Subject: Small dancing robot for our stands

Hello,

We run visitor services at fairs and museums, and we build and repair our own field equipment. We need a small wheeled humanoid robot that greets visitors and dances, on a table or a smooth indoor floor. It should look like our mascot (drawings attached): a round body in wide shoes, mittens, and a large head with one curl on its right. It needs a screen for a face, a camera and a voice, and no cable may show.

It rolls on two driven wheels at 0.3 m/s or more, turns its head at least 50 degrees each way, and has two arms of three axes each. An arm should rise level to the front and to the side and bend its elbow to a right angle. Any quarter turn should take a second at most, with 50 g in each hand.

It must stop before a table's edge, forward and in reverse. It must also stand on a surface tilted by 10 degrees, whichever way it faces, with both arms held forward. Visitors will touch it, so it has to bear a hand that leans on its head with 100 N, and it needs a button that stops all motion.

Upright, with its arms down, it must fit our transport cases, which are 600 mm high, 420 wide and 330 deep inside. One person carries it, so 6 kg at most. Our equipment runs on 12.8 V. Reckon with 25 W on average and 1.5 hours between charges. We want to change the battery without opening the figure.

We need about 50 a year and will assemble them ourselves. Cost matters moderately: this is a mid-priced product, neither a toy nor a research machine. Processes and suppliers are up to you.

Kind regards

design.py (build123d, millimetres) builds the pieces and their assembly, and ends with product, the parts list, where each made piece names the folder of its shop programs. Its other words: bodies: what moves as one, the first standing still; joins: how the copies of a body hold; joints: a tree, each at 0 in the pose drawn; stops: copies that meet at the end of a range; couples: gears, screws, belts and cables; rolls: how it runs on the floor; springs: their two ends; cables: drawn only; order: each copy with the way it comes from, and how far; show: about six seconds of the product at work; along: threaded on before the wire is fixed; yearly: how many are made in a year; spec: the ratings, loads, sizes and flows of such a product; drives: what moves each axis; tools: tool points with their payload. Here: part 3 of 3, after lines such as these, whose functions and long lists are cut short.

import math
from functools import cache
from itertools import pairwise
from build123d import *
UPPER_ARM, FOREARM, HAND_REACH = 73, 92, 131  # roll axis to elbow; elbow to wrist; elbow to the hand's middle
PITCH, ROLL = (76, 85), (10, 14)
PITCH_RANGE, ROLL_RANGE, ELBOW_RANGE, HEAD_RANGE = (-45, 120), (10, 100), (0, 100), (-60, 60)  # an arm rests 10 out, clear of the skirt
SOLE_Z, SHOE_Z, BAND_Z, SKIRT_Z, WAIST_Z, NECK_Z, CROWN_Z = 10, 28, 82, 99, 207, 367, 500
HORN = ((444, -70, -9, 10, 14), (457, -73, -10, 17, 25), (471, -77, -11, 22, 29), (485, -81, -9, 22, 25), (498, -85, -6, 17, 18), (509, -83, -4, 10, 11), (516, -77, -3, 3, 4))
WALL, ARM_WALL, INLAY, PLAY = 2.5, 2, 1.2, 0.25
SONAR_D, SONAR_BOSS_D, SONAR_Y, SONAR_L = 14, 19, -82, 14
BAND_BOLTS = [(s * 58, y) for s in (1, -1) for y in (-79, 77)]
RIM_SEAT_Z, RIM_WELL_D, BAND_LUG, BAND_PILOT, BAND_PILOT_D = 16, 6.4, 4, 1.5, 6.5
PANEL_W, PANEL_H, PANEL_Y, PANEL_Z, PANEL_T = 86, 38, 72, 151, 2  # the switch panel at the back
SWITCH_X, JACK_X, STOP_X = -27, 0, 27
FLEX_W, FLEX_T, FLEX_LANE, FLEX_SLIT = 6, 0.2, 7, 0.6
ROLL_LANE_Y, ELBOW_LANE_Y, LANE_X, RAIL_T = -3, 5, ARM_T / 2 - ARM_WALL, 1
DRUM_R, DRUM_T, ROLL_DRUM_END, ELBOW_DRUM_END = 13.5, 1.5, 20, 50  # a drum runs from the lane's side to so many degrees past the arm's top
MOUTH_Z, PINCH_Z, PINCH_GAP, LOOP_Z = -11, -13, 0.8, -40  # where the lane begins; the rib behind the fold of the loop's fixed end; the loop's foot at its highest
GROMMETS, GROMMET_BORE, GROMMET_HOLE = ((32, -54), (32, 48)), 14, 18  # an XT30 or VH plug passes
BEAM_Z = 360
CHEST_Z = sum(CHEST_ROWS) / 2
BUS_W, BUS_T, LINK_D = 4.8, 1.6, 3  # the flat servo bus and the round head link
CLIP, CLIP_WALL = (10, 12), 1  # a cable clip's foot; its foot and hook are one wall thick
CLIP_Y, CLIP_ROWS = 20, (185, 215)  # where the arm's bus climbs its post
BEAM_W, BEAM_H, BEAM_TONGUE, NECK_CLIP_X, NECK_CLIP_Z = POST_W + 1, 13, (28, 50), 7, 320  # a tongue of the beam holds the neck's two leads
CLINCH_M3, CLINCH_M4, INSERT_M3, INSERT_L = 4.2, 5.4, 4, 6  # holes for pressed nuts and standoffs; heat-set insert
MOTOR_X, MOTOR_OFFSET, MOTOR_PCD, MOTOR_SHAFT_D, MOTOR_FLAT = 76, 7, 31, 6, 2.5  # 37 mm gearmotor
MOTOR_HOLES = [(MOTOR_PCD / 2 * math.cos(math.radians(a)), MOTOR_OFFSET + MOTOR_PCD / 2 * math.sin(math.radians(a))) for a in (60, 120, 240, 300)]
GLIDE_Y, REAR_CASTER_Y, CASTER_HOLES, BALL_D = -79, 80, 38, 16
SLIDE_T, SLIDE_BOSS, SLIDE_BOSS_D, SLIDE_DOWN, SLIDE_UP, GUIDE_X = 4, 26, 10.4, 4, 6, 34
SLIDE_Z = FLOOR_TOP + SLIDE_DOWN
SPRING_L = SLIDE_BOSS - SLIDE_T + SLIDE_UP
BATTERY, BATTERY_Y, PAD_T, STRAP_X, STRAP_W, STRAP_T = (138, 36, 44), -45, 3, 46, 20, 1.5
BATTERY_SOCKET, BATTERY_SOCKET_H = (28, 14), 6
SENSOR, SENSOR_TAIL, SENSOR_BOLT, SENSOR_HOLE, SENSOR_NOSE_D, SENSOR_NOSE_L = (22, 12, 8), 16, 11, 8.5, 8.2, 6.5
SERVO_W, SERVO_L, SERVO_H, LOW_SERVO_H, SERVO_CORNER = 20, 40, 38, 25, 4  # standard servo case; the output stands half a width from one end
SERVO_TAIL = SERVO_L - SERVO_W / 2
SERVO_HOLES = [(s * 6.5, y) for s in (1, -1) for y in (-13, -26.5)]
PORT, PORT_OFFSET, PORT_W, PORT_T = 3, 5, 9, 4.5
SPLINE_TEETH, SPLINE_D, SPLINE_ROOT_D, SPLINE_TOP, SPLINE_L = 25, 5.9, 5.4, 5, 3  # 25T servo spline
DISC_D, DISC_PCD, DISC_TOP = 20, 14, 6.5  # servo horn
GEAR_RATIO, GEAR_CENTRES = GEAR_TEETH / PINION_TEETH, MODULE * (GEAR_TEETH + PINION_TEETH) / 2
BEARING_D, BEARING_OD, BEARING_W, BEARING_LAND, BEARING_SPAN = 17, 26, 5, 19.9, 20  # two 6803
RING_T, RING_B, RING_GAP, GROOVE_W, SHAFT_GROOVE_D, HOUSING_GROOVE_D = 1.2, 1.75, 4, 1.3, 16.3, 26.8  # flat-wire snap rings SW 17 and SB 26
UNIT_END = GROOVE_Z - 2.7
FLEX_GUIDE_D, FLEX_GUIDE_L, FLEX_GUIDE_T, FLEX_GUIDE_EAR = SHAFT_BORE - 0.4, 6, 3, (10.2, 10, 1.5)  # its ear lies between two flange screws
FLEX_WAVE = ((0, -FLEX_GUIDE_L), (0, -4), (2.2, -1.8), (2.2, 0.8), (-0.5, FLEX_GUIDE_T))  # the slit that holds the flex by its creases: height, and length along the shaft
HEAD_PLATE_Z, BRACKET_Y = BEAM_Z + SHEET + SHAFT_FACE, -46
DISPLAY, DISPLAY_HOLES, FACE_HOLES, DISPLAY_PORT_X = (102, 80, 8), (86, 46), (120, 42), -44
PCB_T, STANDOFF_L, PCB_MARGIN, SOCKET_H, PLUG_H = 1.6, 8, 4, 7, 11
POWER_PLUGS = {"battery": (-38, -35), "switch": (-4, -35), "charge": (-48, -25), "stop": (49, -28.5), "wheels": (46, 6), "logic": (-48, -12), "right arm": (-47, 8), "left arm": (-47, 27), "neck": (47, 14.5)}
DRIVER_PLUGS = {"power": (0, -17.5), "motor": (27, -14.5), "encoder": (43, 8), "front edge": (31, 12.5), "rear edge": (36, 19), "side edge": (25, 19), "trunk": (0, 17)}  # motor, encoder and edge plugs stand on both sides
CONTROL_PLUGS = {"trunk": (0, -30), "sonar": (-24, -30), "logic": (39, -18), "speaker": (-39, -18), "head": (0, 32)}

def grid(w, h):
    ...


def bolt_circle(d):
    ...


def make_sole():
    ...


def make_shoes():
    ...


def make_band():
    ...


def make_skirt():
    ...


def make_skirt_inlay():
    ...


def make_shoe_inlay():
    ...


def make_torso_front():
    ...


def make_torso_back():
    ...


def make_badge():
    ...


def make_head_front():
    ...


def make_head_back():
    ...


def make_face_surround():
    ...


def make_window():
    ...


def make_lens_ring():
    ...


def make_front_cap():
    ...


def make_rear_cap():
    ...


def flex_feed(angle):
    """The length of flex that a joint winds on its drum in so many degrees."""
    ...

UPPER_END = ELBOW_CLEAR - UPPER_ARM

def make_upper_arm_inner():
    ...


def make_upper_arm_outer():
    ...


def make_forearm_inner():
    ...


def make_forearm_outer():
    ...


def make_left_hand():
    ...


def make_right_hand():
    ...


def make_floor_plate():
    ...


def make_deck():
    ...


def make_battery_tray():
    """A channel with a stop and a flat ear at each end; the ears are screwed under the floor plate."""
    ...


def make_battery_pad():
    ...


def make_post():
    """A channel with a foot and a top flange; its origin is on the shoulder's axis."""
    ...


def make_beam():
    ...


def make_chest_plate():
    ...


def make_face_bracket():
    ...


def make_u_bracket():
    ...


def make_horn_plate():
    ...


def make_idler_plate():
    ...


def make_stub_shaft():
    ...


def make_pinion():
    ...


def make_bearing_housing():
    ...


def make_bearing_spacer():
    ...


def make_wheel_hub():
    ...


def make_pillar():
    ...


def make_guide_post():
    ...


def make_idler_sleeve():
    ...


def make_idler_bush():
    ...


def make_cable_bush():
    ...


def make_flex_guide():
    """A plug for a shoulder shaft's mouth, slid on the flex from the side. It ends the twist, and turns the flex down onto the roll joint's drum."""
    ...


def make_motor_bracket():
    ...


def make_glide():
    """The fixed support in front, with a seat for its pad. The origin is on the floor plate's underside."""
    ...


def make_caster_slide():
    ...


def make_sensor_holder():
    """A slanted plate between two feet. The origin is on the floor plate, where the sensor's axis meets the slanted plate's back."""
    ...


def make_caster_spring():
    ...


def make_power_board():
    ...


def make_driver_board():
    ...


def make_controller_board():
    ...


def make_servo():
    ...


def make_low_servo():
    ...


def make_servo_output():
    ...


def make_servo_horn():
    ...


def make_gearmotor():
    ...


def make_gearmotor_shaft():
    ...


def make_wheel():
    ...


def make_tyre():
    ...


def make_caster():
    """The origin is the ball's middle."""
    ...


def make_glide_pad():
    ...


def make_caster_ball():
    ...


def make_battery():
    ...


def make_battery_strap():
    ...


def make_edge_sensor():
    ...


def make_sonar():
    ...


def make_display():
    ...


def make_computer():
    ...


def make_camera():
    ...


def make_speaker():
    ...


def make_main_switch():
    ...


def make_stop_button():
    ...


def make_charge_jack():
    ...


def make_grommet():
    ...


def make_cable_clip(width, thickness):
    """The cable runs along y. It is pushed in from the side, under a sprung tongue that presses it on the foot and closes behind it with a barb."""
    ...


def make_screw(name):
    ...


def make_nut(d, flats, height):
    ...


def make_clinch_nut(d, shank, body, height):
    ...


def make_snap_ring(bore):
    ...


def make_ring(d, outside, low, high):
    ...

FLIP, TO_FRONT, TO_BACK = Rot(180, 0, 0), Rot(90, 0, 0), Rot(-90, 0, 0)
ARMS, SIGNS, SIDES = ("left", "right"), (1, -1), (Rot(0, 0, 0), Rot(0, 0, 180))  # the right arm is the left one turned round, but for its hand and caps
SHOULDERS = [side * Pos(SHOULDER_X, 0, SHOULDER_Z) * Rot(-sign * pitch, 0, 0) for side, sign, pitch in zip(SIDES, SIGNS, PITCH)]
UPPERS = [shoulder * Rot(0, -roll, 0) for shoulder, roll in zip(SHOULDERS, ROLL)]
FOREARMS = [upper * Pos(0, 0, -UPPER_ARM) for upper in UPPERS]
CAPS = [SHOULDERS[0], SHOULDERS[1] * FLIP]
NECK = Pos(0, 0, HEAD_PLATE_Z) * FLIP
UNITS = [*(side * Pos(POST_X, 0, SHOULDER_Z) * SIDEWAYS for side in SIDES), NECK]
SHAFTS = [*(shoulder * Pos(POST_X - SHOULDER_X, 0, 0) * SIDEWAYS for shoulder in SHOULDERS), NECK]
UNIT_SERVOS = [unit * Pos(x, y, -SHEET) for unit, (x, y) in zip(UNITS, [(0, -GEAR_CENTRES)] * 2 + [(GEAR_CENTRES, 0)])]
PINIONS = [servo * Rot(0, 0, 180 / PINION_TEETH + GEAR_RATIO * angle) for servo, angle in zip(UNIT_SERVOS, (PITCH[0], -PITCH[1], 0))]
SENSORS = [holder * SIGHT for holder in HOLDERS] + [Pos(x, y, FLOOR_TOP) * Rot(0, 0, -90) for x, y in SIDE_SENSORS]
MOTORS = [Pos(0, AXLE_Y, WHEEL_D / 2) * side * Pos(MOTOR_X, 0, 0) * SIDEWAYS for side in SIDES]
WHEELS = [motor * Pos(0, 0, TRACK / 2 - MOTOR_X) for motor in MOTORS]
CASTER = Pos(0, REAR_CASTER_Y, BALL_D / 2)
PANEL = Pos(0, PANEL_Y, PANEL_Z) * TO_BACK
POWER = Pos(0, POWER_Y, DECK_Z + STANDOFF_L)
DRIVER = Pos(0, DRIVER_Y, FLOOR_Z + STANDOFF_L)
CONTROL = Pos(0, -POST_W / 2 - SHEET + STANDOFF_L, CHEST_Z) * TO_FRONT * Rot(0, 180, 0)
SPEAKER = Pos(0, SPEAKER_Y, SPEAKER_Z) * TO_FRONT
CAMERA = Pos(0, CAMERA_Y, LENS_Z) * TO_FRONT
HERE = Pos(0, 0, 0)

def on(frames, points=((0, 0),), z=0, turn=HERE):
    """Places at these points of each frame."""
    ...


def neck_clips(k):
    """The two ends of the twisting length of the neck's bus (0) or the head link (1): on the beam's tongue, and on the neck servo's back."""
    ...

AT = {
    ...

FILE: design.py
    "Band screw": on(HERE, BAND_BOLTS, BAND_Z - BAND_LUG - BAND_PILOT, FLIP),
    "Sonar": [Pos(0, SONAR_Y + SONAR_L, SKIRT_Z) * TO_FRONT],
    "Main switch": on(PANEL, [(SWITCH_X, 0)]), "Stop button": on(PANEL, [(STOP_X, 0)]), "Charge jack": on(PANEL, [(JACK_X, 0)]),
    "Stop button nut": on(PANEL, [(STOP_X, 0)], -PANEL_T, FLIP), "Jack nut": on(PANEL, [(JACK_X, 0)], -PANEL_T, FLIP),
}
SCREWS = {  # machine screws go in with medium thread locker
    "ISO7380 M3x6": ("Board screw", "Glide screw", "Tray screw", "Chest screw", "Beam screw", "Horn centre screw", "Display screw"),
    "ISO7380 M3x8": ("Bracket screw", "Wheel screw", "Guide screw", "Sensor screw", "Pillar screw", "Housing screw", "Torso back screw", "Stay screw"),
    "ISO7380 M3x12": ("Rim screw",), "ISO7380 M3x16": ("Idler screw",), "ISO7380 M4x6": ("Foot screw",), "ISO7380 M2.5x8": ("Flange screw",),
    "ISO4762 M3x6": ("Motor screw",), "ISO4762 M3x30": ("Band screw",), "ISO4026 M3x6": ("Hub set screw",),
    "ISO7045 M2x6": ("Servo screw", "Plate screw"), "ISO7045 M2x5": ("Horn screw",), "ISO7045 M2x8": ("Elbow screw", "Pinion screw"),
    "TAPPING 2.9x9.5": ("Rear caster screw", "Holder screw", "Face screw", "Head screw", "Torso front screw", "Speaker screw"),
    "TAPPING 2.2x9.5": ("Cap screw", "Cover screw"), "TAPPING 2.2x6.5": ("Camera screw",),
}
SCREW = {name: size for size, names in SCREWS.items() for name in names}


def placed(name, shape=None):
    return [at * (shape or make_screw(SCREW[name])) for at in AT[name]]


if __name__ == "__main__":
    clinch_nut = make_clinch_nut(3, CLINCH_M3, 6.3, 1.5)
    assembly = Compound(children=[
        *placed("Floor plate", make_floor_plate()),  # Floor plate
        *placed("Floor nut", clinch_nut),  # Floor nut
        *placed("Board standoff", make_ring(3, CLINCH_M3, 0, STANDOFF_L)),  # Board standoff
        *placed("Board screw"),  # Board screw
        *placed("Gearmotor", make_gearmotor()),  # Gearmotor
        *placed("Gearmotor shaft", make_gearmotor_shaft()),  # Gearmotor shaft
        *placed("Motor bracket", make_motor_bracket()),  # Motor bracket
        *placed("Wheel hub", make_wheel_hub()),  # Wheel hub
        *placed("Wheel", make_wheel()),  # Wheel
        *placed("Tyre", make_tyre()),  # Tyre
        *placed("Motor screw"),  # Motor screw
        *placed("Bracket screw"),  # Bracket screw
        *placed("Hub set screw"),  # Hub set screw
        *placed("Wheel screw"),  # Wheel screw
        *placed("Caster", make_caster()),  # Caster
        *placed("Caster ball", make_caster_ball()),  # Caster ball
        *placed("Glide", make_glide()),  # Glide
        *placed("Glide pad", make_glide_pad()),  # Glide pad
        *placed("Glide screw"),  # Glide screw
        *placed("Rear caster screw"),  # Rear caster screw
        *placed("Caster slide", make_caster_slide()),  # Caster slide
        *placed("Guide post", make_guide_post()),  # Guide post
        *placed("Caster spring", make_caster_spring()),  # Caster spring
        *placed("Guide screw"),  # Guide screw
        *placed("Edge sensor", make_edge_sensor()),  # Edge sensor
        *placed("Sensor holder", make_sensor_holder()),  # Sensor holder
        *placed("Sensor screw"),  # Sensor screw
        *placed("Holder screw"),  # Holder screw
        *placed("Battery tray", make_battery_tray()),  # Battery tray
        *placed("Tray screw"),  # Tray screw
        *placed("Battery pad", make_battery_pad()),  # Battery pad
        *placed("Battery", make_battery()),  # Battery
        *placed("Battery strap", make_battery_strap()),  # Battery strap
        *placed("Driver board", make_driver_board()),  # Driver board
        *placed("Power board", make_power_board()),  # Power board
        *placed("Controller board", make_controller_board()),  # Controller board
        *placed("Pillar", make_pillar()),  # Pillar
        *placed("Pillar screw"),  # Pillar screw
        *placed("Deck", make_deck()),  # Deck
        *placed("Grommet", make_grommet()),  # Grommet
        *placed("Post", make_post()),  # Post
        *placed("Foot nut", make_clinch_nut(4, CLINCH_M4, 7.9, 2)),  # Foot nut
        *placed("Foot screw"),  # Foot screw
        *placed("Post nut", clinch_nut),  # Post nut
        *placed("Cable clip", make_cable_clip(BUS_W, BUS_T)),  # Cable clip
        *placed("Link clip", make_cable_clip(LINK_D, LINK_D)),  # Link clip
        *placed("Flex clip", make_cable_clip(FLEX_W, FLEX_T)),  # Flex clip
        *placed("Chest plate", make_chest_plate()),  # Chest plate
        *placed("Chest screw"),  # Chest screw
        *placed("Beam", make_beam()),  # Beam
        *placed("Beam screw"),  # Beam screw
        *placed("Bearing housing", make_bearing_housing()),  # Bearing housing
        *placed("Bearing outer ring", make_ring(BEARING_LAND + 0.1, BEARING_OD, 0, BEARING_W)),  # Bearing outer ring
        *placed("Bearing inner ring", make_ring(BEARING_D, BEARING_LAND, 0, BEARING_W)),  # Bearing inner ring
        *placed("Bearing spacer", make_bearing_spacer()),  # Bearing spacer
        *placed("Housing ring", make_snap_ring(HOUSING_GROOVE_D - 2 * RING_B)),  # Housing ring
        *placed("Housing screw"),  # Housing screw
        *placed("Servo", make_servo()),  # Servo
        *placed("Servo output", make_servo_output()),  # Servo output
        *placed("Servo screw"),  # Servo screw
        *placed("Pinion", make_pinion()),  # Pinion
        *placed("Pinion screw"),  # Pinion screw
        *placed("Stub shaft", make_stub_shaft()),  # Stub shaft
        *placed("Shaft ring", make_snap_ring(SHAFT_GROOVE_D)),  # Shaft ring
        *placed("Cable bush", make_cable_bush()),  # Cable bush
        *placed("Flex guide", make_flex_guide()),  # Flex guide
        *placed("Flange screw"),  # Flange screw
        *placed("U-bracket", make_u_bracket()),  # U-bracket
        *placed("Front cap", make_front_cap()),  # Front cap
        *placed("Rear cap", make_rear_cap()),  # Rear cap
        *placed("Cap screw"),  # Cap screw
        *placed("Servo horn", make_servo_horn()),  # Servo horn
        *placed("Horn centre screw"),  # Horn centre screw
        *placed("Horn screw"),  # Horn screw
        *placed("Idler sleeve", make_idler_sleeve()),  # Idler sleeve
        *placed("Idler screw"),  # Idler screw
        *placed("Idler bush", make_idler_bush()),  # Idler bush
        *placed("Horn plate", make_horn_plate()),  # Horn plate
        *placed("Idler plate", make_idler_plate()),  # Idler plate
        *placed("Plate screw"),  # Plate screw
        *placed("Upper arm inner", make_upper_arm_inner()),  # Upper arm inner
        *placed("Upper arm outer", make_upper_arm_outer()),  # Upper arm outer
        *placed("Forearm inner", make_forearm_inner()),  # Forearm inner
        *placed("Forearm outer", make_forearm_outer()),  # Forearm outer
        *placed("Cover screw"),  # Cover screw
        *placed("Elbow servo", make_low_servo()),  # Elbow servo
        *placed("Elbow servo output", make_servo_output()),  # Elbow servo output
        *placed("Elbow screw"),  # Elbow screw
        *placed("Left hand", make_left_hand()),  # Left hand
        *placed("Right hand", make_right_hand()),  # Right hand
        *placed("Face bracket", make_face_bracket()),  # Face bracket
        *placed("Stay nut", clinch_nut),  # Stay nut
        *placed("Stay screw"),  # Stay screw
        *placed("Display", make_display()),  # Display
        *placed("Display screw"),  # Display screw
        *placed("Computer", make_computer()),  # Computer
        *placed("Camera", make_camera()),  # Camera
        *placed("Camera screw"),  # Camera screw
        *placed("Head front", make_head_front()),  # Head front
        *placed("Head back", make_head_back()),  # Head back
        *placed("Face screw"),  # Face screw
        *placed("Head screw"),  # Head screw
        *placed("Window", make_window()),  # Window
        *placed("Face surround", make_face_surround()),  # Face surround
        *placed("Lens ring", make_lens_ring()),  # Lens ring
        *placed("Torso front", make_torso_front()),  # Torso front
        *placed("Torso back", make_torso_back()),  # Torso back
        *placed("Badge", make_badge()),  # Badge
        *placed("Torso front screw"),  # Torso front screw
        *placed("Torso back screw"),  # Torso back screw
        *placed("Speaker", make_speaker()),  # Speaker
        *placed("Speaker screw"),  # Speaker screw
        *placed("Sole", make_sole()),  # Sole
        *placed("Shoes", make_shoes()),  # Shoes
        *placed("Band", make_band()),  # Band
        *placed("Skirt", make_skirt()),  # Skirt
        *placed("Skirt inlay", make_skirt_inlay()),  # Skirt inlay
        *placed("Shoe inlay", make_shoe_inlay()),  # Shoe inlay
        *placed("Insert", make_ring(3, INSERT_M3, -INSERT_L, 0)),  # Insert
        *placed("Rim screw"),  # Rim screw
        *placed("Band screw"),  # Band screw
        *placed("Sonar", make_sonar()),  # Sonar
        *placed("Main switch", make_main_switch()),  # Main switch
        *placed("Stop button", make_stop_button()),  # Stop button
        *placed("Charge jack", make_charge_jack()),  # Charge jack
        *placed("Stop button nut", make_nut(16, 19, 3)),  # Stop button nut
        *placed("Jack nut", make_nut(8, 13, 4)),  # Jack nut
    ])


# ================================================================ the product
def copies(name, *shares, of=1):
    """The names of a piece's copies: all, or these shares of so many equal ones."""
    count = len(AT[name]) // of
    return [f"{name}-{share * count + k + 1}" for share in shares or range(of) for k in range(count)]


def one(name, k=0):
    return f"{name}-{k + 1}"


def some(name, first, count):
    return [one(name, k) for k in range(first, first + count)]


def point(frame, *at):
    return [round(v, 3) for v in (frame * Pos(*at)).position] if at else point(frame, 0, 0, 0)


def way(frame, *along):
    return [round(v, 6) for v in (frame * Pos(*along)).position - frame.position]


def put(names, along=None, travel=40):
    """Steps that bring these copies in, each along its own axis unless a way is given."""
    steps = {}
    for name in [names] if isinstance(names, str) else names:
        piece, _, number = name.rpartition("-")
        steps.setdefault(tuple(along or way(AT[piece][int(number) - 1], 0, 0, 1)), []).append(name)
    return [{"put": together, "from": list(direction), "travel": travel} for direction, together in steps.items()]


def first(*names):
    return [{"put": list(names)}]


def group(name, steps, along, travel):
    return [{"group": name, "steps": steps}, {"put": ["@" + name], "from": list(along), "travel": travel}]


ABOVE, BELOW, FRONT, BEHIND = (0, 0, 1), (0, 0, -1), (0, -1, 0), (0, 1, 0)
UNIT_NAMES, UNIT_JOINTS = (*ARMS, "neck"), ("left pitch", "right pitch", "head yaw")


def bushes(k):
    """A shoulder's shaft has a bush in its inner mouth, the neck's in both."""
    return some("Cable bush", k, 2 if UNITS[k] is NECK else 1)


def drive_steps(k):
    out = way(MOTORS[k], 0, 0, 1)
    steps = first(one("Gearmotor", k), one("Gearmotor shaft", k)) + put(one("Motor bracket", k)) + put(copies("Motor screw", k, of=2)) + put(one("Wheel hub", k)) + put(copies("Hub set screw", k, of=2))
    steps += put([one("Wheel", k), one("Tyre", k)], out) + put(copies("Wheel screw", k, of=2))
    return group(f"{ARMS[k]} drive", steps, ABOVE, 90) + put(copies("Bracket screw", k, of=2))


def sensor_steps(k):
    steps = first(one("Sensor holder", k)) + put(one("Edge sensor", k)) + put(one("Sensor screw", k))
    return group(f"sensor {k + 1}", steps, ABOVE, 100) + put(copies("Holder screw", k, of=4))


def unit_steps(k):
    """Housing, bearings, servo and pinion of a shoulder or of the neck, on the sheet that carries them."""
    back = way(UNITS[k], 0, 0, -1)
    bearing = lambda n: put([one("Bearing outer ring", 2 * k + n), one("Bearing inner ring", 2 * k + n)], back)
    housing = first(one("Bearing housing", k)) + bearing(0) + put(one("Bearing spacer", k), back) + bearing(1) + put(one("Housing ring", k), back)
    steps = group(f"housing {k + 1}", housing, back, 60) + put(copies("Housing screw", k, of=3)) + put([one("Servo", k), one("Servo output", k)], back, 60) + put(copies("Servo screw", k, of=3))
    return steps + put(one("Servo horn", k + 4)) + put(one("Horn centre screw", k + 4)) + put(one("Pinion", k)) + put(copies("Pinion screw", k, of=3))

def shaft_steps(k):
    """The shaft goes in with the servo at its middle. At a shoulder its ring comes in from behind, between the posts."""
    shaft = first(one("Stub shaft", k)) + put(bushes(k))
    ring = {"put": [one("Shaft ring", k)], "path": [way(UNITS[k], 0, 0, -20), [0, 0, 80] if UNITS[k] is NECK else [0, 120, 0]]}
    return group(f"shaft {k + 1}", shaft, way(UNITS[k], 0, 0, 1), 80) + [ring]


def post_steps(k):
    steps = first(one("Post", k)) + put(copies("Post nut", k, of=2), travel=10) + put(copies("Foot nut", k, of=2), travel=10) + put(some("Cable clip", 2 * k, 2)) + unit_steps(k) + put(one("Flex clip", k))
    return group(f"{ARMS[k]} post", steps, ABOVE, 40) + put(copies("Foot screw", k, of=2))


def arm_steps(k):
    side, e = ARMS[k], k + 2
    out, inward, horn_side, idler_side = (way(UPPERS[k], *v) for v in ((1, 0, 0), (-1, 0, 0), (0, -1, 0), (0, 1, 0)))
    fore = first(one("Forearm inner", k)) + put([one("Elbow servo", k), one("Elbow servo output", k)], out) + put(one(f"{side.title()} hand"), out, 70) + put(one("Forearm outer", k), out)
    fore += put(some("Cover screw", 4 + 3 * k, 3)) + put(copies("Elbow screw", k, of=2)) + put(one("Servo horn", e))
    plate = first(one("Idler plate", k)) + put(one("Idler bush", e))
    arm = first(one("Servo", k + 3), one("Servo output", k + 3)) + put(one("Horn plate", k)) + put(copies("Plate screw", k, of=4)) + group(f"{side} forearm", fore, idler_side, 70)
    arm += put(copies("Horn screw", e, of=4)) + put(one("Horn centre screw", e)) + group(f"{side} idler plate", plate, idler_side, 40) + put(copies("Plate screw", e, of=4))
    arm += put(one("Idler sleeve", e)) + put(one("Idler screw", e)) + put(one("Upper arm inner", k), inward) + put(one("Upper arm outer", k), out) + put(some("Cover screw", 2 * k, 2)) + put(one("Servo horn", k))
    fork = first(one("U-bracket", k)) + put(one("Idler bush", k))
    steps = shaft_steps(k) + group(f"{side} fork", fork, way(SHAFTS[k], 0, 0, 1), 40) + put(copies("Flange screw", k, of=3), travel=50) + put(one("Flex guide", k), travel=50)
    steps += group(f"{side} arm", arm, way(SHOULDERS[k], 1, 0, 0), 70) + put(copies("Horn screw", k, of=4)) + put(one("Horn centre screw", k)) + put(one("Idler sleeve", k)) + put(one("Idler screw", k))
    return steps + put(one("Front cap", k), way(CAPS[k], 0, -1, 0), 60) + put(one("Rear cap", k), way(CAPS[k], 0, 1, 0), 60) + put(copies("Cap screw", k, of=2), travel=50)


def order():
    """For service the pack drops out on two screws, and the chassis on the rim's and the pillars' screws, all from below; the torso's and the head's backs open the rest."""
    steps = first("Floor plate-1") + put(copies("Floor nut")) + put(copies("Board standoff", 0, of=4), BELOW) + drive_steps(0) + drive_steps(1)
    steps += put("Glide-1", BELOW) + put(copies("Glide screw")) + put("Glide pad-1", BELOW)
    steps += group("rear caster", first("Caster slide-1") + put(["Caster-1", "Caster ball-1"], BELOW) + put(copies("Rear caster screw")), ABOVE, 100)
    steps += put(copies("Caster spring"), travel=80) + put(copies("Guide post"), travel=80) + put(copies("Guide screw"))
    steps += [step for k in range(4) for step in sensor_steps(k)] + put(some("Edge sensor", 4, 2), travel=80) + put(some("Sensor screw", 4, 2))
    steps += [{"put": ["Driver board-1"], "path": [[0, 0, 3], [0, 3, 0], [0, 0, 80]]}] + put(copies("Board screw", 0, of=4), travel=80) + put(copies("Pillar"), travel=80) + put(copies("Pillar screw", 0, of=2))
    chest = first("Chest plate-1") + put(copies("Board standoff", 2, of=4), FRONT) + put("Controller board-1") + put(copies("Board screw", 2, of=4))
    frame = first("Deck-1") + put(copies("Board standoff", 1, of=4), BELOW) + put(copies("Grommet")) + put("Power board-1") + put(copies("Board screw", 1, of=4)) + post_steps(0) + post_steps(1)
    steps += group("torso frame", frame + group("chest", chest, FRONT, 60) + put(copies("Chest screw")), ABOVE, 40) + put(copies("Pillar screw", 1, of=2), travel=280)
    skirt = first("Skirt-1") + put(some("Insert", 6, 4)) + put("Skirt inlay-1", FRONT) + put(["Main switch-1", "Stop button-1", "Charge jack-1"], travel=60) + put(["Stop button nut-1", "Jack nut-1"])
    skirt += group("band", first("Band-1") + put("Sonar-1", BEHIND), BELOW, 30) + group("shoes", first("Shoes-1") + put(some("Insert", 0, 6)) + put("Shoe inlay-1", FRONT), BELOW, 30) + put(copies("Band screw"), travel=90)
    steps += group("base cover", skirt, ABOVE, 350) + put("Sole-1", BELOW) + put(copies("Rim screw"))
    head = first("Face bracket-1") + put(copies("Board standoff", 3, of=4), FRONT) + put(copies("Stay nut"), travel=10) + put("Display-1") + put(copies("Display screw"), travel=80)
    head += [{"put": ["Computer-1"], "path": [[0, 10, 0], [0, 0, 80]]}] + put(copies("Board screw", 3, of=4), travel=80) + unit_steps(2) + put("Cable clip-6") + put("Link clip-2") + shaft_steps(2)
    head += group("beam", first("Beam-1") + put(["Cable clip-5", "Link clip-1"], travel=20), BELOW, 40) + put(copies("Flange screw", 2, of=3), travel=60)
    steps += group("head frame", head, ABOVE, 60) + put(copies("Beam screw"), travel=120)
    steps += arm_steps(0) + arm_steps(1)
    steps += group("torso front", first("Torso front-1") + put("Badge-1", FRONT), FRONT, 240) + put(copies("Torso front screw"), travel=100)
    steps += group("torso back", first("Torso back-1") + put("Speaker-1", travel=80) + put(copies("Speaker screw"), travel=80), BEHIND, 130) + put(copies("Torso back screw"), travel=100)
    face = first("Head front-1") + put("Window-1") + put("Face surround-1") + put("Lens ring-1")
    steps += group("face", face, FRONT, 160) + put(copies("Face screw"), travel=160) + put("Camera-1", BEHIND, 170) + put(copies("Camera screw"), travel=160) + put("Head back-1", BEHIND, 100) + put(copies("Head screw") + copies("Stay screw"), travel=100)
    pack = first("Battery tray-1") + put("Battery pad-1") + put("Battery-1") + [{"put": [name], "in_place": "tied"} for name in copies("Battery strap")]
    return steps + group("pack", pack, BELOW, 80) + put(copies("Tray screw"))


def bodies():
    found = {"base": ["Floor plate-1"], "caster slide": ["Caster slide-1", "Caster-1", *copies("Rear caster screw")], "rear ball": ["Caster ball-1"]}
    found["head"] = [name for piece in ("Face bracket", "Display", "Display screw", "Computer", "Camera", "Camera screw", "Head front", "Head back", "Face screw", "Head screw", "Window", "Face surround", "Lens ring") for name in copies(piece)]
    found["head"] += [name for piece in ("Bearing housing", "Bearing outer ring", "Bearing spacer", "Housing ring", "Housing screw", "Servo screw") for name in copies(piece, 2, of=3)]
    found["head"] += ["Servo-3", "Cable clip-6", "Link clip-2", *copies("Stay nut"), *copies("Stay screw"), *copies("Board standoff", 3, of=4), *copies("Board screw", 3, of=4)]
    for k, side in enumerate(UNIT_NAMES):
        found[f"{side} pinion"] = [one("Servo output", k), one("Servo horn", k + 4), one("Horn centre screw", k + 4), one("Pinion", k), *copies("Pinion screw", k, of=3)]
    for k, side in enumerate(ARMS):
        own = lambda *pieces: [one(piece, k) for piece in pieces]
        elbow = lambda *pieces: [one(piece, k + 2) for piece in pieces]
        found[f"{side} wheel"] = own("Gearmotor shaft", "Wheel hub", "Wheel", "Tyre") + copies("Hub set screw", k, of=2) + copies("Wheel screw", k, of=2)
        found[f"{side} shoulder"] = (own("Stub shaft", "Shaft ring", "U-bracket", "Front cap", "Rear cap", "Servo horn", "Horn centre screw", "Idler bush", "Flex guide") + copies("Bearing inner ring", k, of=3)
                                     + [one("Servo output", k + 3)] + bushes(k) + copies("Flange screw", k, of=3) + copies("Cap screw", k, of=2) + copies("Horn screw", k, of=4))
        found[f"{side} upper arm"] = (own("Horn plate", "Idler plate", "Upper arm inner", "Upper arm outer", "Idler sleeve", "Idler screw", "Elbow servo output") + elbow("Servo horn", "Horn centre screw", "Idler bush")
                                      + [one("Servo", k + 3)] + copies("Plate screw", k, k + 2, of=4) + copies("Horn screw", k + 2, of=4) + some("Cover screw", 2 * k, 2))
        found[f"{side} forearm"] = own("Forearm inner", "Forearm outer", "Elbow servo") + elbow("Idler sleeve", "Idler screw") + some("Cover screw", 4 + 3 * k, 3) + copies("Elbow screw", k, of=2) + [one(f"{side.title()} hand")]
    return found


def joins():
    pressed = [("Floor plate-1", copies("Floor nut")), ("Face bracket-1", copies("Stay nut"))]  # clinch nuts and standoffs: the sheet flows into their grooves
    pressed += [(sheet, copies("Board standoff", k, of=4)) for k, sheet in enumerate(("Floor plate-1", "Deck-1", "Chest plate-1", "Face bracket-1"))]
    pressed += [("Shoes-1", some("Insert", 0, 6)), ("Skirt-1", some("Insert", 6, 4))]
    glued = [(one(seat), [one(name)]) for name, seat in (("Skirt inlay", "Skirt"), ("Shoe inlay", "Shoes"), ("Badge", "Torso front"), ("Face surround", "Head front"), ("Lens ring", "Head front"), ("Sonar", "Band"), ("Battery pad", "Battery tray"), ("Glide pad", "Glide"))]
    for k in range(3):
        pressed += [(one("Bearing housing", k), copies("Bearing outer ring", k, of=3))]
        glued += [(one("Stub shaft", k), copies("Bearing inner ring", k, of=3) + bushes(k))]  # retaining compound in the bearings
    for k in range(2):
        pressed += [(one("Post", k), copies("Post nut", k, of=2) + copies("Foot nut", k, of=2)), (one("U-bracket", k), [one("Idler bush", k)]), (one("Idler plate", k), [one("Idler bush", k + 2)])]
        glued += [(one("Post", k), some("Cable clip", 2 * k, 2)), (one("Servo", k), [one("Flex clip", k)]), (one("Stub shaft", k), [one("Flex guide", k)])]
    glued += [(seat, [one("Cable clip", k + 4), one("Link clip", k)]) for k, seat in enumerate(("Beam-1", "Servo-3"))]
    snapped = [("Skirt-1", ["Main switch-1"]), ("Deck-1", copies("Grommet"))]
    snapped += [(one(seat, k), [one(ring, k)]) for k in range(3) for seat, ring in (("Bearing housing", "Housing ring"), ("Stub shaft", "Shaft ring"))]
    tied = [("Battery-1", copies("Battery strap"))]
    return [[name, seat, kind] for kind, seats in (("press", pressed), ("glue", glued), ("snap", snapped), ("tie", tied)) for seat, names in seats for name in names]


def hinge(name, parent, child, frame, axis, limits=None, pose=0):
    return {"name": name, "type": "hinge", "on": parent, "moves": child, "at": point(frame), "axis": way(frame, *axis), **({"range": [v - pose for v in limits]} if limits else {})}


def joints():
    """The ranges are each joint's own. The controller's program stops an elbow short of the chest, and starts the wheels at 1 m/s2."""
    found = [hinge("head yaw", "base", "head", NECK, (0, 0, -1), HEAD_RANGE)]
    found += [hinge(f"{side} pinion", parent, f"{side} pinion", at, (0, 0, sign)) for side, parent, at, sign in zip(UNIT_NAMES, ("base", "base", "head"), PINIONS, (-1, 1, 1))]
    # The rear caster follows the floor; it drops to its stop at a hollow as well as when the robot is lifted
    found += [{"name": "caster travel", "type": "slide", "on": "base", "moves": "caster slide", "at": [0, REAR_CASTER_Y, SLIDE_Z], "axis": [0, 0, 1], "range": [-SLIDE_DOWN, SLIDE_UP], "lifted": True}]
    found += [{"name": "rear ball", "type": "ball", "on": "caster slide", "moves": "rear ball", "at": point(CASTER), "axis": [1, 0, 0], "slack": True}]
    for k, side in enumerate(ARMS):
        found += [hinge(f"{side} wheel", "base", f"{side} wheel", WHEELS[k], (0, 0, SIGNS[k])),
                  hinge(f"{side} pitch", "base", f"{side} shoulder", SHOULDERS[k], (-SIGNS[k], 0, 0), PITCH_RANGE, PITCH[k]),
                  hinge(f"{side} roll", f"{side} shoulder", f"{side} upper arm", UPPERS[k], (0, -1, 0), ROLL_RANGE, ROLL[k]),
                  hinge(f"{side} elbow", f"{side} upper arm", f"{side} forearm", FOREARMS[k], (0, 1, 0), ELBOW_RANGE)]
    return found


def couples():
    """At the neck the gear stands still, and the pinion rolls round it with the head."""
    return [{"follows": f"{side} pinion", "drive": joint, "ratio": -GEAR_RATIO, "between": [one("Pinion", k), one("Stub shaft", k)]} for k, (side, joint) in enumerate(zip(UNIT_NAMES, UNIT_JOINTS))]


def drives():
    """The spur pairs' ratio makes up for their losses, and the servos' speeds are the controller's, under half their free speed. A wheel's peak is the gearmotor's at the 3.5 A to which its bridge limits it, and its speed is the controller's limit, 0.3 m/s."""
    servo = lambda joint, k: {"joint": joint, "by": [one("Servo", k), one("Servo output", k)], "rated": 0.5, "peak": 1.5, "speed": 120}
    found = [servo("head yaw", 2)]
    for k, side in enumerate(ARMS):
        found += [{"joint": f"{side} wheel", "by": [one("Gearmotor", k), one("Gearmotor shaft", k)], "rated": 0.5, "peak": 2.5, "speed": 382}, servo(f"{side} pitch", k), servo(f"{side} roll", k + 3),
                  {"joint": f"{side} elbow", "by": [one("Elbow servo", k), one("Elbow servo output", k)], "rated": 0.27, "peak": 0.8, "speed": 150}]
    return found


def lead(d, finish, *runs):
    """A cable along straight runs with rounded corners; a run is a body, a frame and corners in that frame. A corner may name its radius after its place."""
    corners = [(body, Vector(point(frame, *at[:3])), at[3] if len(at) > 3 else 3.2 * d) for body, frame, *points in runs for at in points]
    ways = [(b[1] - a[1]).normalized() for a, b in pairwise(corners)]
    stops = [(*corners[0][:2], ways[0])]
    for (body, at, radius), (come, go) in zip(corners[1:], pairwise(ways)):
        short = radius * math.tan(math.radians(come.get_angle(go)) / 2)
        stops += [stop for stop in ((body, at - come * short, come), (body, at + go * short, go)) if (stop[1] - stops[-1][1]).length > 0.3]
    stops.append((*corners[-1][:2], ways[-1]))
    return {"d": d, "finish": finish, "through": [[body, [round(v, 3) for v in at], [round(v, 4) for v in along]] for body, at, along in stops]}


def flex_loop(side, y, wound):
    """A flex's way from the mouth of its lane round the loop, with so many degrees still to be wound on the drum, through the fold of its fixed end and along the servo's side to the plug."""
    wall, case, foot, tail = LANE_X - FLEX_T, SERVO_W / 2 + FLEX_T, LOOP_Z - flex_feed(wound) / 2, -SERVO_TAIL - PORT
    pinched, bight = SERVO_W / 2 + PINCH_GAP - FLEX_T, case + 2
    corners = ((-wall, MOUTH_Z, DRUM_R), (-wall, foot, wall), (wall, foot, wall), (wall, PINCH_Z - 10, wall), (pinched, PINCH_Z - 3, wall), (pinched, PINCH_Z + 2), (bight, PINCH_Z + 4), (bight, PINCH_Z + 7),
               (case, PINCH_Z + 7), (case, 1.5 - SERVO_TAIL), (PORT_T, tail - 2), (0, tail - 2), (0, tail))
    return [(-side * x, y, *rest) for x, *rest in corners]


def through(clip, thickness, before, after):
    """Two points of a cable that lies in a clip, so far along the clip's y."""
    return [point(clip, 0, y, CLIP_WALL + thickness / 2) for y in (before, after)]


def plug(board, at, rise=None, side=1):
    """The mouth of a socket on a board, or with a rise the point that far over its plug."""
    return point(board, side * at[0], at[1], PCB_T + (PLUG_H + rise if rise else SOCKET_H))


def leaves(board, at, rise, side=1):
    return plug(board, at, 0, side), plug(board, at, rise, side)


def enters(board, at, rise, side=1):
    return leaves(board, at, rise, side)[::-1]


def cables():
    fixed = lambda d, finish, *corners: lead(d, finish, ("base", HERE, *corners))
    power, driver, control = POWER_PLUGS, DRIVER_PLUGS, CONTROL_PLUGS
    front_grommet, rear_grommet = GROMMETS
    socket, loop_z = point(AT["Battery"][0], *BATTERY_SOCKET, BATTERY[2] + BATTERY_SOCKET_H), 88
    found = [
        fixed(4, "red rubber", socket, (*socket[:2], loop_z), (-25, -28, loop_z), (-25, -57, loop_z), (*front_grommet, loop_z), (*front_grommet, 146), *enters(POWER, power["battery"], 23)),  # its loop lets the pack come out
        fixed(2.5, "yellow rubber", point(PANEL, STOP_X, 0, -28), point(PANEL, STOP_X, 0, -42), *enters(POWER, power["stop"], 26)),
        fixed(2.5, "black rubber", point(PANEL, JACK_X, 0, -13), point(PANEL, JACK_X, 0, -24), (-25, 20, 172), *enters(POWER, power["charge"], 48)),
        fixed(4, "red rubber", *leaves(POWER, power["wheels"], 15), (*rear_grommet, 138), (*rear_grommet, 86), *enters(DRIVER, driver["power"], 22)),
        fixed(2, "black rubber", point(AT["Sonar"][0], 0, 0, -5), (0, -56.5, SKIRT_Z), (0, -56.5, 165), (24, 2, 200), *enters(CONTROL, control["sonar"], 14)),
        fixed(1, "grey plastic", *leaves(DRIVER, driver["trunk"], 30), (0, 64, 85), (0, 64, 118), (0, 30, 134), (0, 14, 175), *enters(CONTROL, control["trunk"], 25)),
        fixed(3, "black rubber", *leaves(POWER, power["logic"], 55), (-39, 6, 205), *enters(CONTROL, control["logic"], 17)),
    ]
    for finish, pin, tab in (("red rubber", 1.25, 3), ("black rubber", -1.25, -3)):
        found.append(fixed(2.8, "red rubber", point(PANEL, SWITCH_X + tab, 0, -17.1), point(PANEL, SWITCH_X + tab, 0, -50), *enters(POWER, (power["switch"][0] + 2 * pin, power["switch"][1]), 28)))
        found.append(fixed(1.4, finish, *leaves(CONTROL, (control["speaker"][0], control["speaker"][1] + pin), 36), point(SPEAKER, 8, pin, 33), point(SPEAKER, 8, pin, 18)))
    for k, (side, s) in enumerate(zip(ARMS, SIGNS)):
        motor, servo, upper, fore = MOTORS[k], UNIT_SERVOS[k], UPPERS[k], FOREARMS[k]
        front, rear, beside = (*SENSORS[2 * k : 2 * k + 2], SENSORS[k + 4])
        sensor_tail = lambda sensor, length: [point(sensor, -SENSOR_TAIL - more, 0, SENSOR[2] / 2) for more in (0, length)]
        tail, middle, back = -SERVO_TAIL - PORT, -SERVO_H / 2, -SERVO_H - CLIP_WALL - FLEX_T / 2
        shelf, lip = UPPER_END + ARM_WALL + FLEX_SLIT / 2, LANE_X - FLEX_SLIT / 2
        found += [
            fixed(3, "red rubber", point(motor, 0, MOTOR_OFFSET + 17.25, -61), point(motor, 0, 37, -61), *enters(DRIVER, driver["motor"], 41, s)),
            fixed(2.5, "black rubber", point(motor, 0, MOTOR_OFFSET + 17.25, -68), point(motor, 0, 43, -68), *enters(DRIVER, driver["encoder"], 47, s)),
            fixed(2, "black rubber", *sensor_tail(front, 12), (s * 70, -72, 80), (s * 66, -50, 92), *enters(DRIVER, driver["front edge"], 53, s)),
            fixed(2, "black rubber", *sensor_tail(rear, 20), *enters(DRIVER, driver["rear edge"], 20, s)),
            fixed(2, "black rubber", *sensor_tail(beside, 12), (s * 108, 54, 62), (s * 70, 62, 70), *enters(DRIVER, driver["side edge"], 30, s)),
            fixed(BUS_T, "black rubber", *leaves(POWER, power[f"{side} arm"], 35), *through(AT["Cable clip"][2 * k], BUS_T, -13, CLIP_ROWS[1] - CLIP_ROWS[0] + 12),
                  point(servo, 0, tail - 14, middle + PORT_OFFSET), point(servo, 0, tail, middle + PORT_OFFSET)),
            # The roll joint's flex twists between its clip on the pitch servo's back and the guide in the shaft's mouth
            lead(FLEX_T, BODY_PAINT, ("base", servo, (0, tail, middle - PORT_OFFSET), (0, tail - 6, middle - PORT_OFFSET, 4), (0, tail - 6, back, 4), (0, GEAR_CENTRES, back, 8)),
                 (f"{side} shoulder", AT["Flex guide"][k], (ROLL_LANE_Y, 0, -FLEX_GUIDE_L - 4, DRUM_R), *[(ROLL_LANE_Y, *at) for at in FLEX_WAVE[1:]]),
                 (f"{side} upper arm", upper, *flex_loop(-1, ROLL_LANE_Y, ROLL_RANGE[1] - ROLL[k]))),
            lead(FLEX_T, BODY_PAINT, (f"{side} upper arm", upper, *[(x, ELBOW_LANE_Y, z) for x, z in ((0, tail), (0, shelf), (lip, shelf), (lip, UPPER_END - 10))]),
                 (f"{side} forearm", fore, (DRUM_R + 1.5 * FLEX_T, ELBOW_LANE_Y, 0, DRUM_R), *flex_loop(1, ELBOW_LANE_Y, ELBOW_RANGE[1]))),
        ]
    over_shaft, computer, neck_port = HEAD_PLATE_Z - UNIT_END + 22, AT["Computer"][0], (0, -SERVO_TAIL - PORT, -SERVO_H / 2 - PORT_OFFSET)
    (bus_below, bus_above), (link_below, link_above) = neck_clips(0), neck_clips(1)
    bus_in, bus_out = through(bus_above, BUS_T, 14, -22)
    link_in, link_out = through(link_above, LINK_D, 18, -9)
    return found + [
        # Both leads go straight up the neck's shaft, and twist between their clips on the beam and on the neck servo
        lead(BUS_T, "black rubber", ("base", HERE, *leaves(POWER, power["neck"], 60), *through(bus_below, BUS_T, -60, 12), (2.5, 0, BEAM_Z - 14)),
             ("head", HERE, (2.5, 0, over_shaft), (*bus_in[:2], over_shaft), bus_in, bus_out), ("head", UNIT_SERVOS[2], (0, neck_port[1] - 9, neck_port[2]), neck_port)),
        lead(LINK_D, "grey rubber", ("base", HERE, plug(CONTROL, control["head"]), *through(link_below, LINK_D, NECK_CLIP_Z - CHEST_Z - control["head"][1], -14), (-1.5, 0, BEAM_Z - 14)),
             ("head", HERE, (-1.5, 0, over_shaft + 14), (*link_in[:2], over_shaft + 14), link_in, link_out), ("head", computer, (30, 0, PCB_T + 11), (30, 0, PCB_T + 6))),
        lead(0.5, "white plastic", ("head", AT["Display"][0], (DISPLAY_PORT_X, 0, -4), (DISPLAY_PORT_X, 0, -24)), ("head", computer, (-30, 0, 16), (-30, 0, PCB_T + 6))),
        lead(2, "black rubber", ("head", CAMERA, (0, -11, -PCB_T - 5), (0, -11, -15)), ("head", computer, (-14, -20, 22), (-14, -20, PCB_T + 6))),
    ]


def tapped_holes(points, d, pitch, z, depth):
    return [{"male": False, "d": d, "pitch": pitch, "from": [x, y, z], "to": [x, y, z + depth]} for x, y in points]


def servo_threads(height):
    return tapped_holes(SERVO_HOLES, 2, 0.4, 0, -5) + tapped_holes(SERVO_HOLES, 2, 0.4, -height, 5) + tapped_holes([(0, 0)], 3, 0.5, -height, 6)


BODY_PAINT, GREY_PAINT, DARK_PAINT = "#d9dde0 paint", "#8f9398 paint", "#4a4d52 paint"
PRINTED = {**dict.fromkeys(("Shoes", "Skirt", "Torso front", "Torso back", "Head front", "Head back", "Front cap", "Rear cap", "Upper arm inner", "Upper arm outer", "Forearm inner", "Forearm outer", "Left hand", "Right hand"), BODY_PAINT),
           **dict.fromkeys(("Sole", "Skirt inlay", "Shoe inlay"), DARK_PAINT), **dict.fromkeys(("Band", "Face surround"), GREY_PAINT), "Badge": "white paint", **dict.fromkeys(("Caster slide", "Glide", "Sensor holder", "Flex guide"), "white plastic")}
MADE = {**{name: ("PA12", finish) for name, finish in PRINTED.items()},
        "Floor plate": ("galvanised steel DX51D", "zinc steel"),  # the lowest plate is of steel, which keeps the centre of mass low under the head and the raised arms
        **dict.fromkeys(("Deck", "Battery tray", "Post", "Beam", "Chest plate", "Face bracket", "U-bracket", "Horn plate", "Idler plate"), ("aluminium 5052-H32", "aluminium")),
        **dict.fromkeys(("Stub shaft", "Bearing housing", "Bearing spacer", "Wheel hub", "Pillar", "Motor bracket"), ("aluminium 6061-T6", "aluminium")),
        **dict.fromkeys(("Guide post", "Idler sleeve"), ("stainless steel 303", "stainless steel")),
        **dict.fromkeys(("Power board", "Driver board", "Controller board"), ("FR4", "green plastic")),
        **dict.fromkeys(("Lens ring", "Cable bush"), ("ABS", "black plastic")),
        **dict.fromkeys(("Idler bush", "Pinion"), ("acetal (POM)", "white plastic")),
        "Window": ("acrylic", "clear"), "Battery pad": ("foam", "black foam"), "Caster spring": ("stainless steel 304", "stainless steel")}
SERVO_NAME, LOW_SERVO_NAME = "serial bus servo 40 x 20 x 38, metal gears 275:1, 300 degrees, 7.4 V 1.5 A, 1.5 N m", "serial bus servo 40 x 20 x 25, metal gears 200:1, 7.4 V 1 A, 0.8 N m"
MOTOR_NAME, WHEEL_NAME, CASTER_NAME = "DC gear motor 37 mm, 131:1, 12 V, 5 A at stall, 80 rpm, with Hall encoder", "wheel 90 x 10 with silicone tyre", "ball castor, 16 mm ball, two-hole flange"
BOUGHT = {
    **{name: {"bought": size} for name, size in SCREW.items()},
    **{name: {"bought": size} for name, size in (("Floor nut", "CLINCH M3"), ("Post nut", "CLINCH M3"), ("Stay nut", "CLINCH M3"), ("Foot nut", "CLINCH M4"), ("Board standoff", "STANDOFF M3x8"), ("Insert", "INSERT M3x6"), ("Jack nut", "ISO4035 M8x1"),
                                                 ("Bearing outer ring", "BEARING 6803"), ("Bearing inner ring", "BEARING 6803"), ("Charge jack", "JACK 5.5x2.1"))},
    "Shaft ring": {"bought": "snap ring SW 17 for shafts, flat wire", "material": "spring steel", "finish": "blackened steel", "grams": 0.9, "flexible": True},
    "Housing ring": {"bought": "snap ring SB 26 for bores, flat wire", "material": "spring steel", "finish": "blackened steel", "grams": 1.2, "flexible": True},
    "Servo": {"bought": SERVO_NAME, "finish": "black plastic", "grams": 54, "threads": servo_threads(SERVO_H)},
    "Servo output": {"bought": SERVO_NAME, "material": "steel", "finish": "brass", "grams": 3, "threads": tapped_holes([(0, 0)], 3, 0.5, SPLINE_TOP, -6)},
    "Elbow servo": {"bought": LOW_SERVO_NAME, "finish": "black plastic", "grams": 38, "threads": servo_threads(LOW_SERVO_H)},
    "Elbow servo output": {"bought": LOW_SERVO_NAME, "material": "steel", "finish": "brass", "grams": 3, "threads": tapped_holes([(0, 0)], 3, 0.5, SPLINE_TOP, -6)},
    "Servo horn": {"bought": "disc horn 25T, 20 mm, four M2", "material": "aluminium", "finish": "aluminium", "grams": 2.2, "threads": tapped_holes(bolt_circle(DISC_PCD), 2, 0.4, DISC_TOP, -2.5)},
    "Gearmotor": {"bought": MOTOR_NAME, "material": "steel", "finish": "zinc steel", "grams": 205, "threads": tapped_holes(MOTOR_HOLES, 3, 0.5, 0, -5)},
    "Gearmotor shaft": {"bought": MOTOR_NAME, "material": "steel", "finish": "steel", "grams": 7},
    "Wheel": {"bought": WHEEL_NAME, "material": "ABS", "finish": "white plastic", "grams": 15},
    "Tyre": {"bought": WHEEL_NAME, "material": "silicone", "finish": "black rubber", "grams": 11},
    "Caster": {"bought": CASTER_NAME, "material": "steel", "finish": "zinc steel", "grams": 20},
    "Caster ball": {"bought": CASTER_NAME, "material": "PA6", "finish": "white plastic", "grams": 2.5},
    "Glide pad": {"bought": "self-adhesive felt pad 16 mm, 3 mm thick", "material": "fabric", "finish": "black fabric", "grams": 0.2},
    "Battery": {"bought": "LiFePO4 battery pack 4S 12.8 V 4.2 Ah with a protection and balancing board that reads its thermistor", "finish": "blue plastic", "grams": 520},
    "Battery strap": {"bought": "hook-and-loop strap 20 mm", "material": "fabric", "finish": "black fabric", "grams": 3},
    "Edge sensor": {"bought": "infrared distance sensor with a narrow beam of +-5 degrees, 10 to 100 mm, switching output, 5 V 0.1 W", "finish": "black plastic", "grams": 4, "threads": tapped_holes([(-SENSOR_BOLT, 0)], 3, 0.5, 0, 6)},
    "Sonar": {"bought": "ultrasonic range sensor 14 mm, 5 V 0.1 W", "finish": "black plastic", "grams": 5},
    "Display": {"bought": "colour TFT display module 4.5 inch, 4:3, 5 V 1 W", "finish": "white plastic", "grams": 85, "threads": tapped_holes(grid(*DISPLAY_HOLES), 3, 0.5, 0, 5)},
    "Computer": {"bought": "ARM single-board computer 70 x 50, 5 V 1.5 W", "finish": "green plastic", "grams": 28},
    "Camera": {"bought": "camera module 32 x 32 with M12 lens, 5 V 0.5 W", "finish": "black plastic", "grams": 14},
    "Speaker": {"bought": "loudspeaker 50 mm, 4 ohm 3 W", "finish": "black plastic", "grams": 42},
    "Main switch": {"bought": "rocker switch 21 x 15, 14 V DC 20 A", "finish": "black plastic", "grams": 5},
    "Stop button": {"bought": "latching stop button 16 mm, light action 4 N, normally closed, 24 V 3 A", "finish": "red plastic", "grams": 14, "threads": [{"male": True, "d": 16, "pitch": 1, "from": [0, 0, 0], "to": [0, 0, -12]}]},
    "Stop button nut": {"bought": "panel nut M16 x 1", "material": "brass", "finish": "nickel", "grams": 3, "threads": tapped_holes([(0, 0)], 16, 1, 0, 3)},
    **{name: {"bought": f"self-adhesive cable clip 10 x 12 for {cable}", "material": "PA6", "finish": "white plastic", "grams": 0.3}
       for name, cable in (("Cable clip", "flat cable to 5 mm wide"), ("Link clip", "round cable of 3 mm"), ("Flex clip", "flex to 6 mm wide"))},
    "Grommet": {"bought": "rubber grommet 14 x 18 x 2", "material": "rubber", "finish": "black rubber", "grams": 1.1},
}


def folder(name):
    return name.lower().replace(" ", "_").replace("-", "_")


def dance(**angles):
    return {f"{side} {joint}": angle for joint, pair in angles.items() for side, angle in zip(ARMS, pair)}


product = {
    "name": "Small dancing robot",
    "yearly": 50,
    "pieces": {**{name: {"folder": folder(name), "material": material, "finish": finish} for name, (material, finish) in MADE.items()}, **BOUGHT},
    "bodies": bodies(),
    "joins": joins(),
    "joints": joints(),
    "couples": couples(),
    "drives": drives(),
    "stops": [{"joint": "caster travel", "at": -SLIDE_DOWN, "between": ["Caster slide-1", "Floor plate-1"]}, {"joint": "caster travel", "at": SLIDE_UP, "between": ["Caster slide-1", "Guide post-1"]}],
    "springs": [{"copy": one("Caster spring", k), "from": ["caster slide", point(at)], "to": ["base", point(at, 0, 0, SPRING_L)]} for k, at in enumerate(AT["Caster spring"])],
    "rolls": {"along": [0, -1, 0], "wheels": [[f"{side} wheel", one("Tyre", k)] for k, side in enumerate(ARMS)] + [["rear ball.turn", "Caster ball-1"]]},
    "tools": [{"on": one(f"{side.title()} hand"), "at": point(at, 0, 0, -HAND_REACH), "payload_kg": 0.05} for side, at in zip(ARMS, FOREARMS)],
    # Rails
    #   12.8 V battery, 15 A fuse and main switch in series (XT30, 1.5 mm2): 14 A with all nine drives stalled.
    #   Charge jack, ahead of the switch: a 3 A fuse first, then a 26 V spike clamp, a FET that shuts over 15.5 V, and a diode that keeps the pack off the jack and a reversed charger off the pack.
    #   It takes a LiFePO4 charger of 14.6 V and 2 A, which starts unprompted, ends the charge and shows it; 14.3 V reach the pack, which guards its own cells and their temperature.
    #   12.8 V through a 2 A self-resetting fuse: logic converter, and through the stop button the relay's coil and a resistor that charges the drives' capacitors before the relay closes.
    #   12.8 V after the 16 A relay, 13.5 A: driver board (for each wheel four MOSFETs and a DRV8701, which makes the dead time, limits at 3.5 A and reports the current; wheel supply lead, 1.5 mm2) and the three servo converters.
    #   7.4 V: an XL4015 of 5 A for each arm's pitch, roll and elbow (4 A all stalled), and a TPS5430 of 3 A for the neck (1.5 A).
    #   The pitch and neck servos hang on a flat three-core bus of 0.5 mm2, 4.8 x 1.6, finely stranded, with data from the controller's UART.
    #   From a pitch servo to the roll servo and on to the elbow it is a polyimide flex lead, 6 x 0.2: one layer of 35 um rolled copper, supply and return 2.3 wide (4 A; 2.5 A with both stalled).
    #   5 V, LM2596, 3 A: controller (logic lead); encoders and six edge sensors (trunk ribbon, then a lead each from the driver board); sonar (lead to the controller);
    #   computer, display and camera (head link, six cores with both poles); speaker (PAM8302 on the controller, two leads).
    # The stop button drops the relay: wheels and servos lose power, the logic stays on. The main switch cuts all, whatever the relay does. There are no brakes and no fans.
    # Plugs of different jobs don't fit each other's sockets: stop button Micro-Fit, charge jack XH, wheel supply Mini-Fit at the driver board, motors VH.
    # Finished leads pass the stub shafts: bus and flex with their 9 x 4.5 plugs, the head link with the GH plug of its upper end. A lead of several cores is drawn as one cable
    "cables": cables(),
    "order": order(),
    "show": [
        {"move": {"roll": 150, "head yaw": 35, **dance(pitch=(-60, -69), roll=(70, 66))}, "seconds": 1.4},
        {"move": {"head yaw": -35, **dance(pitch=(40, -69), roll=(40, 30), elbow=(70, 20))}, "seconds": 1.4},
        {"move": {"roll": 0, "head yaw": 35, **dance(pitch=(-60, 32), roll=(30, 40), elbow=(20, 70))}, "seconds": 1.4},
        {"move": {"head yaw": 0, **dance(pitch=(0, -9), roll=(35, 31), elbow=(85, 85))}, "seconds": 1},
        {"move": dance(pitch=(0, 0), roll=(0, 0), elbow=(0, 0)), "seconds": 0.9},
    ],
    "spec": {"grams": 4500, "size": [None, None, HORN[-1][0]], "volts": 12.8, "watts": 25, "run_hours": 1.5,
             "loads": [{"on": "Head front-1", "newtons": 100, "way": [0, 0, -1], "at": [0, -6, CROWN_Z]}]},  # a hand leans on the head
}
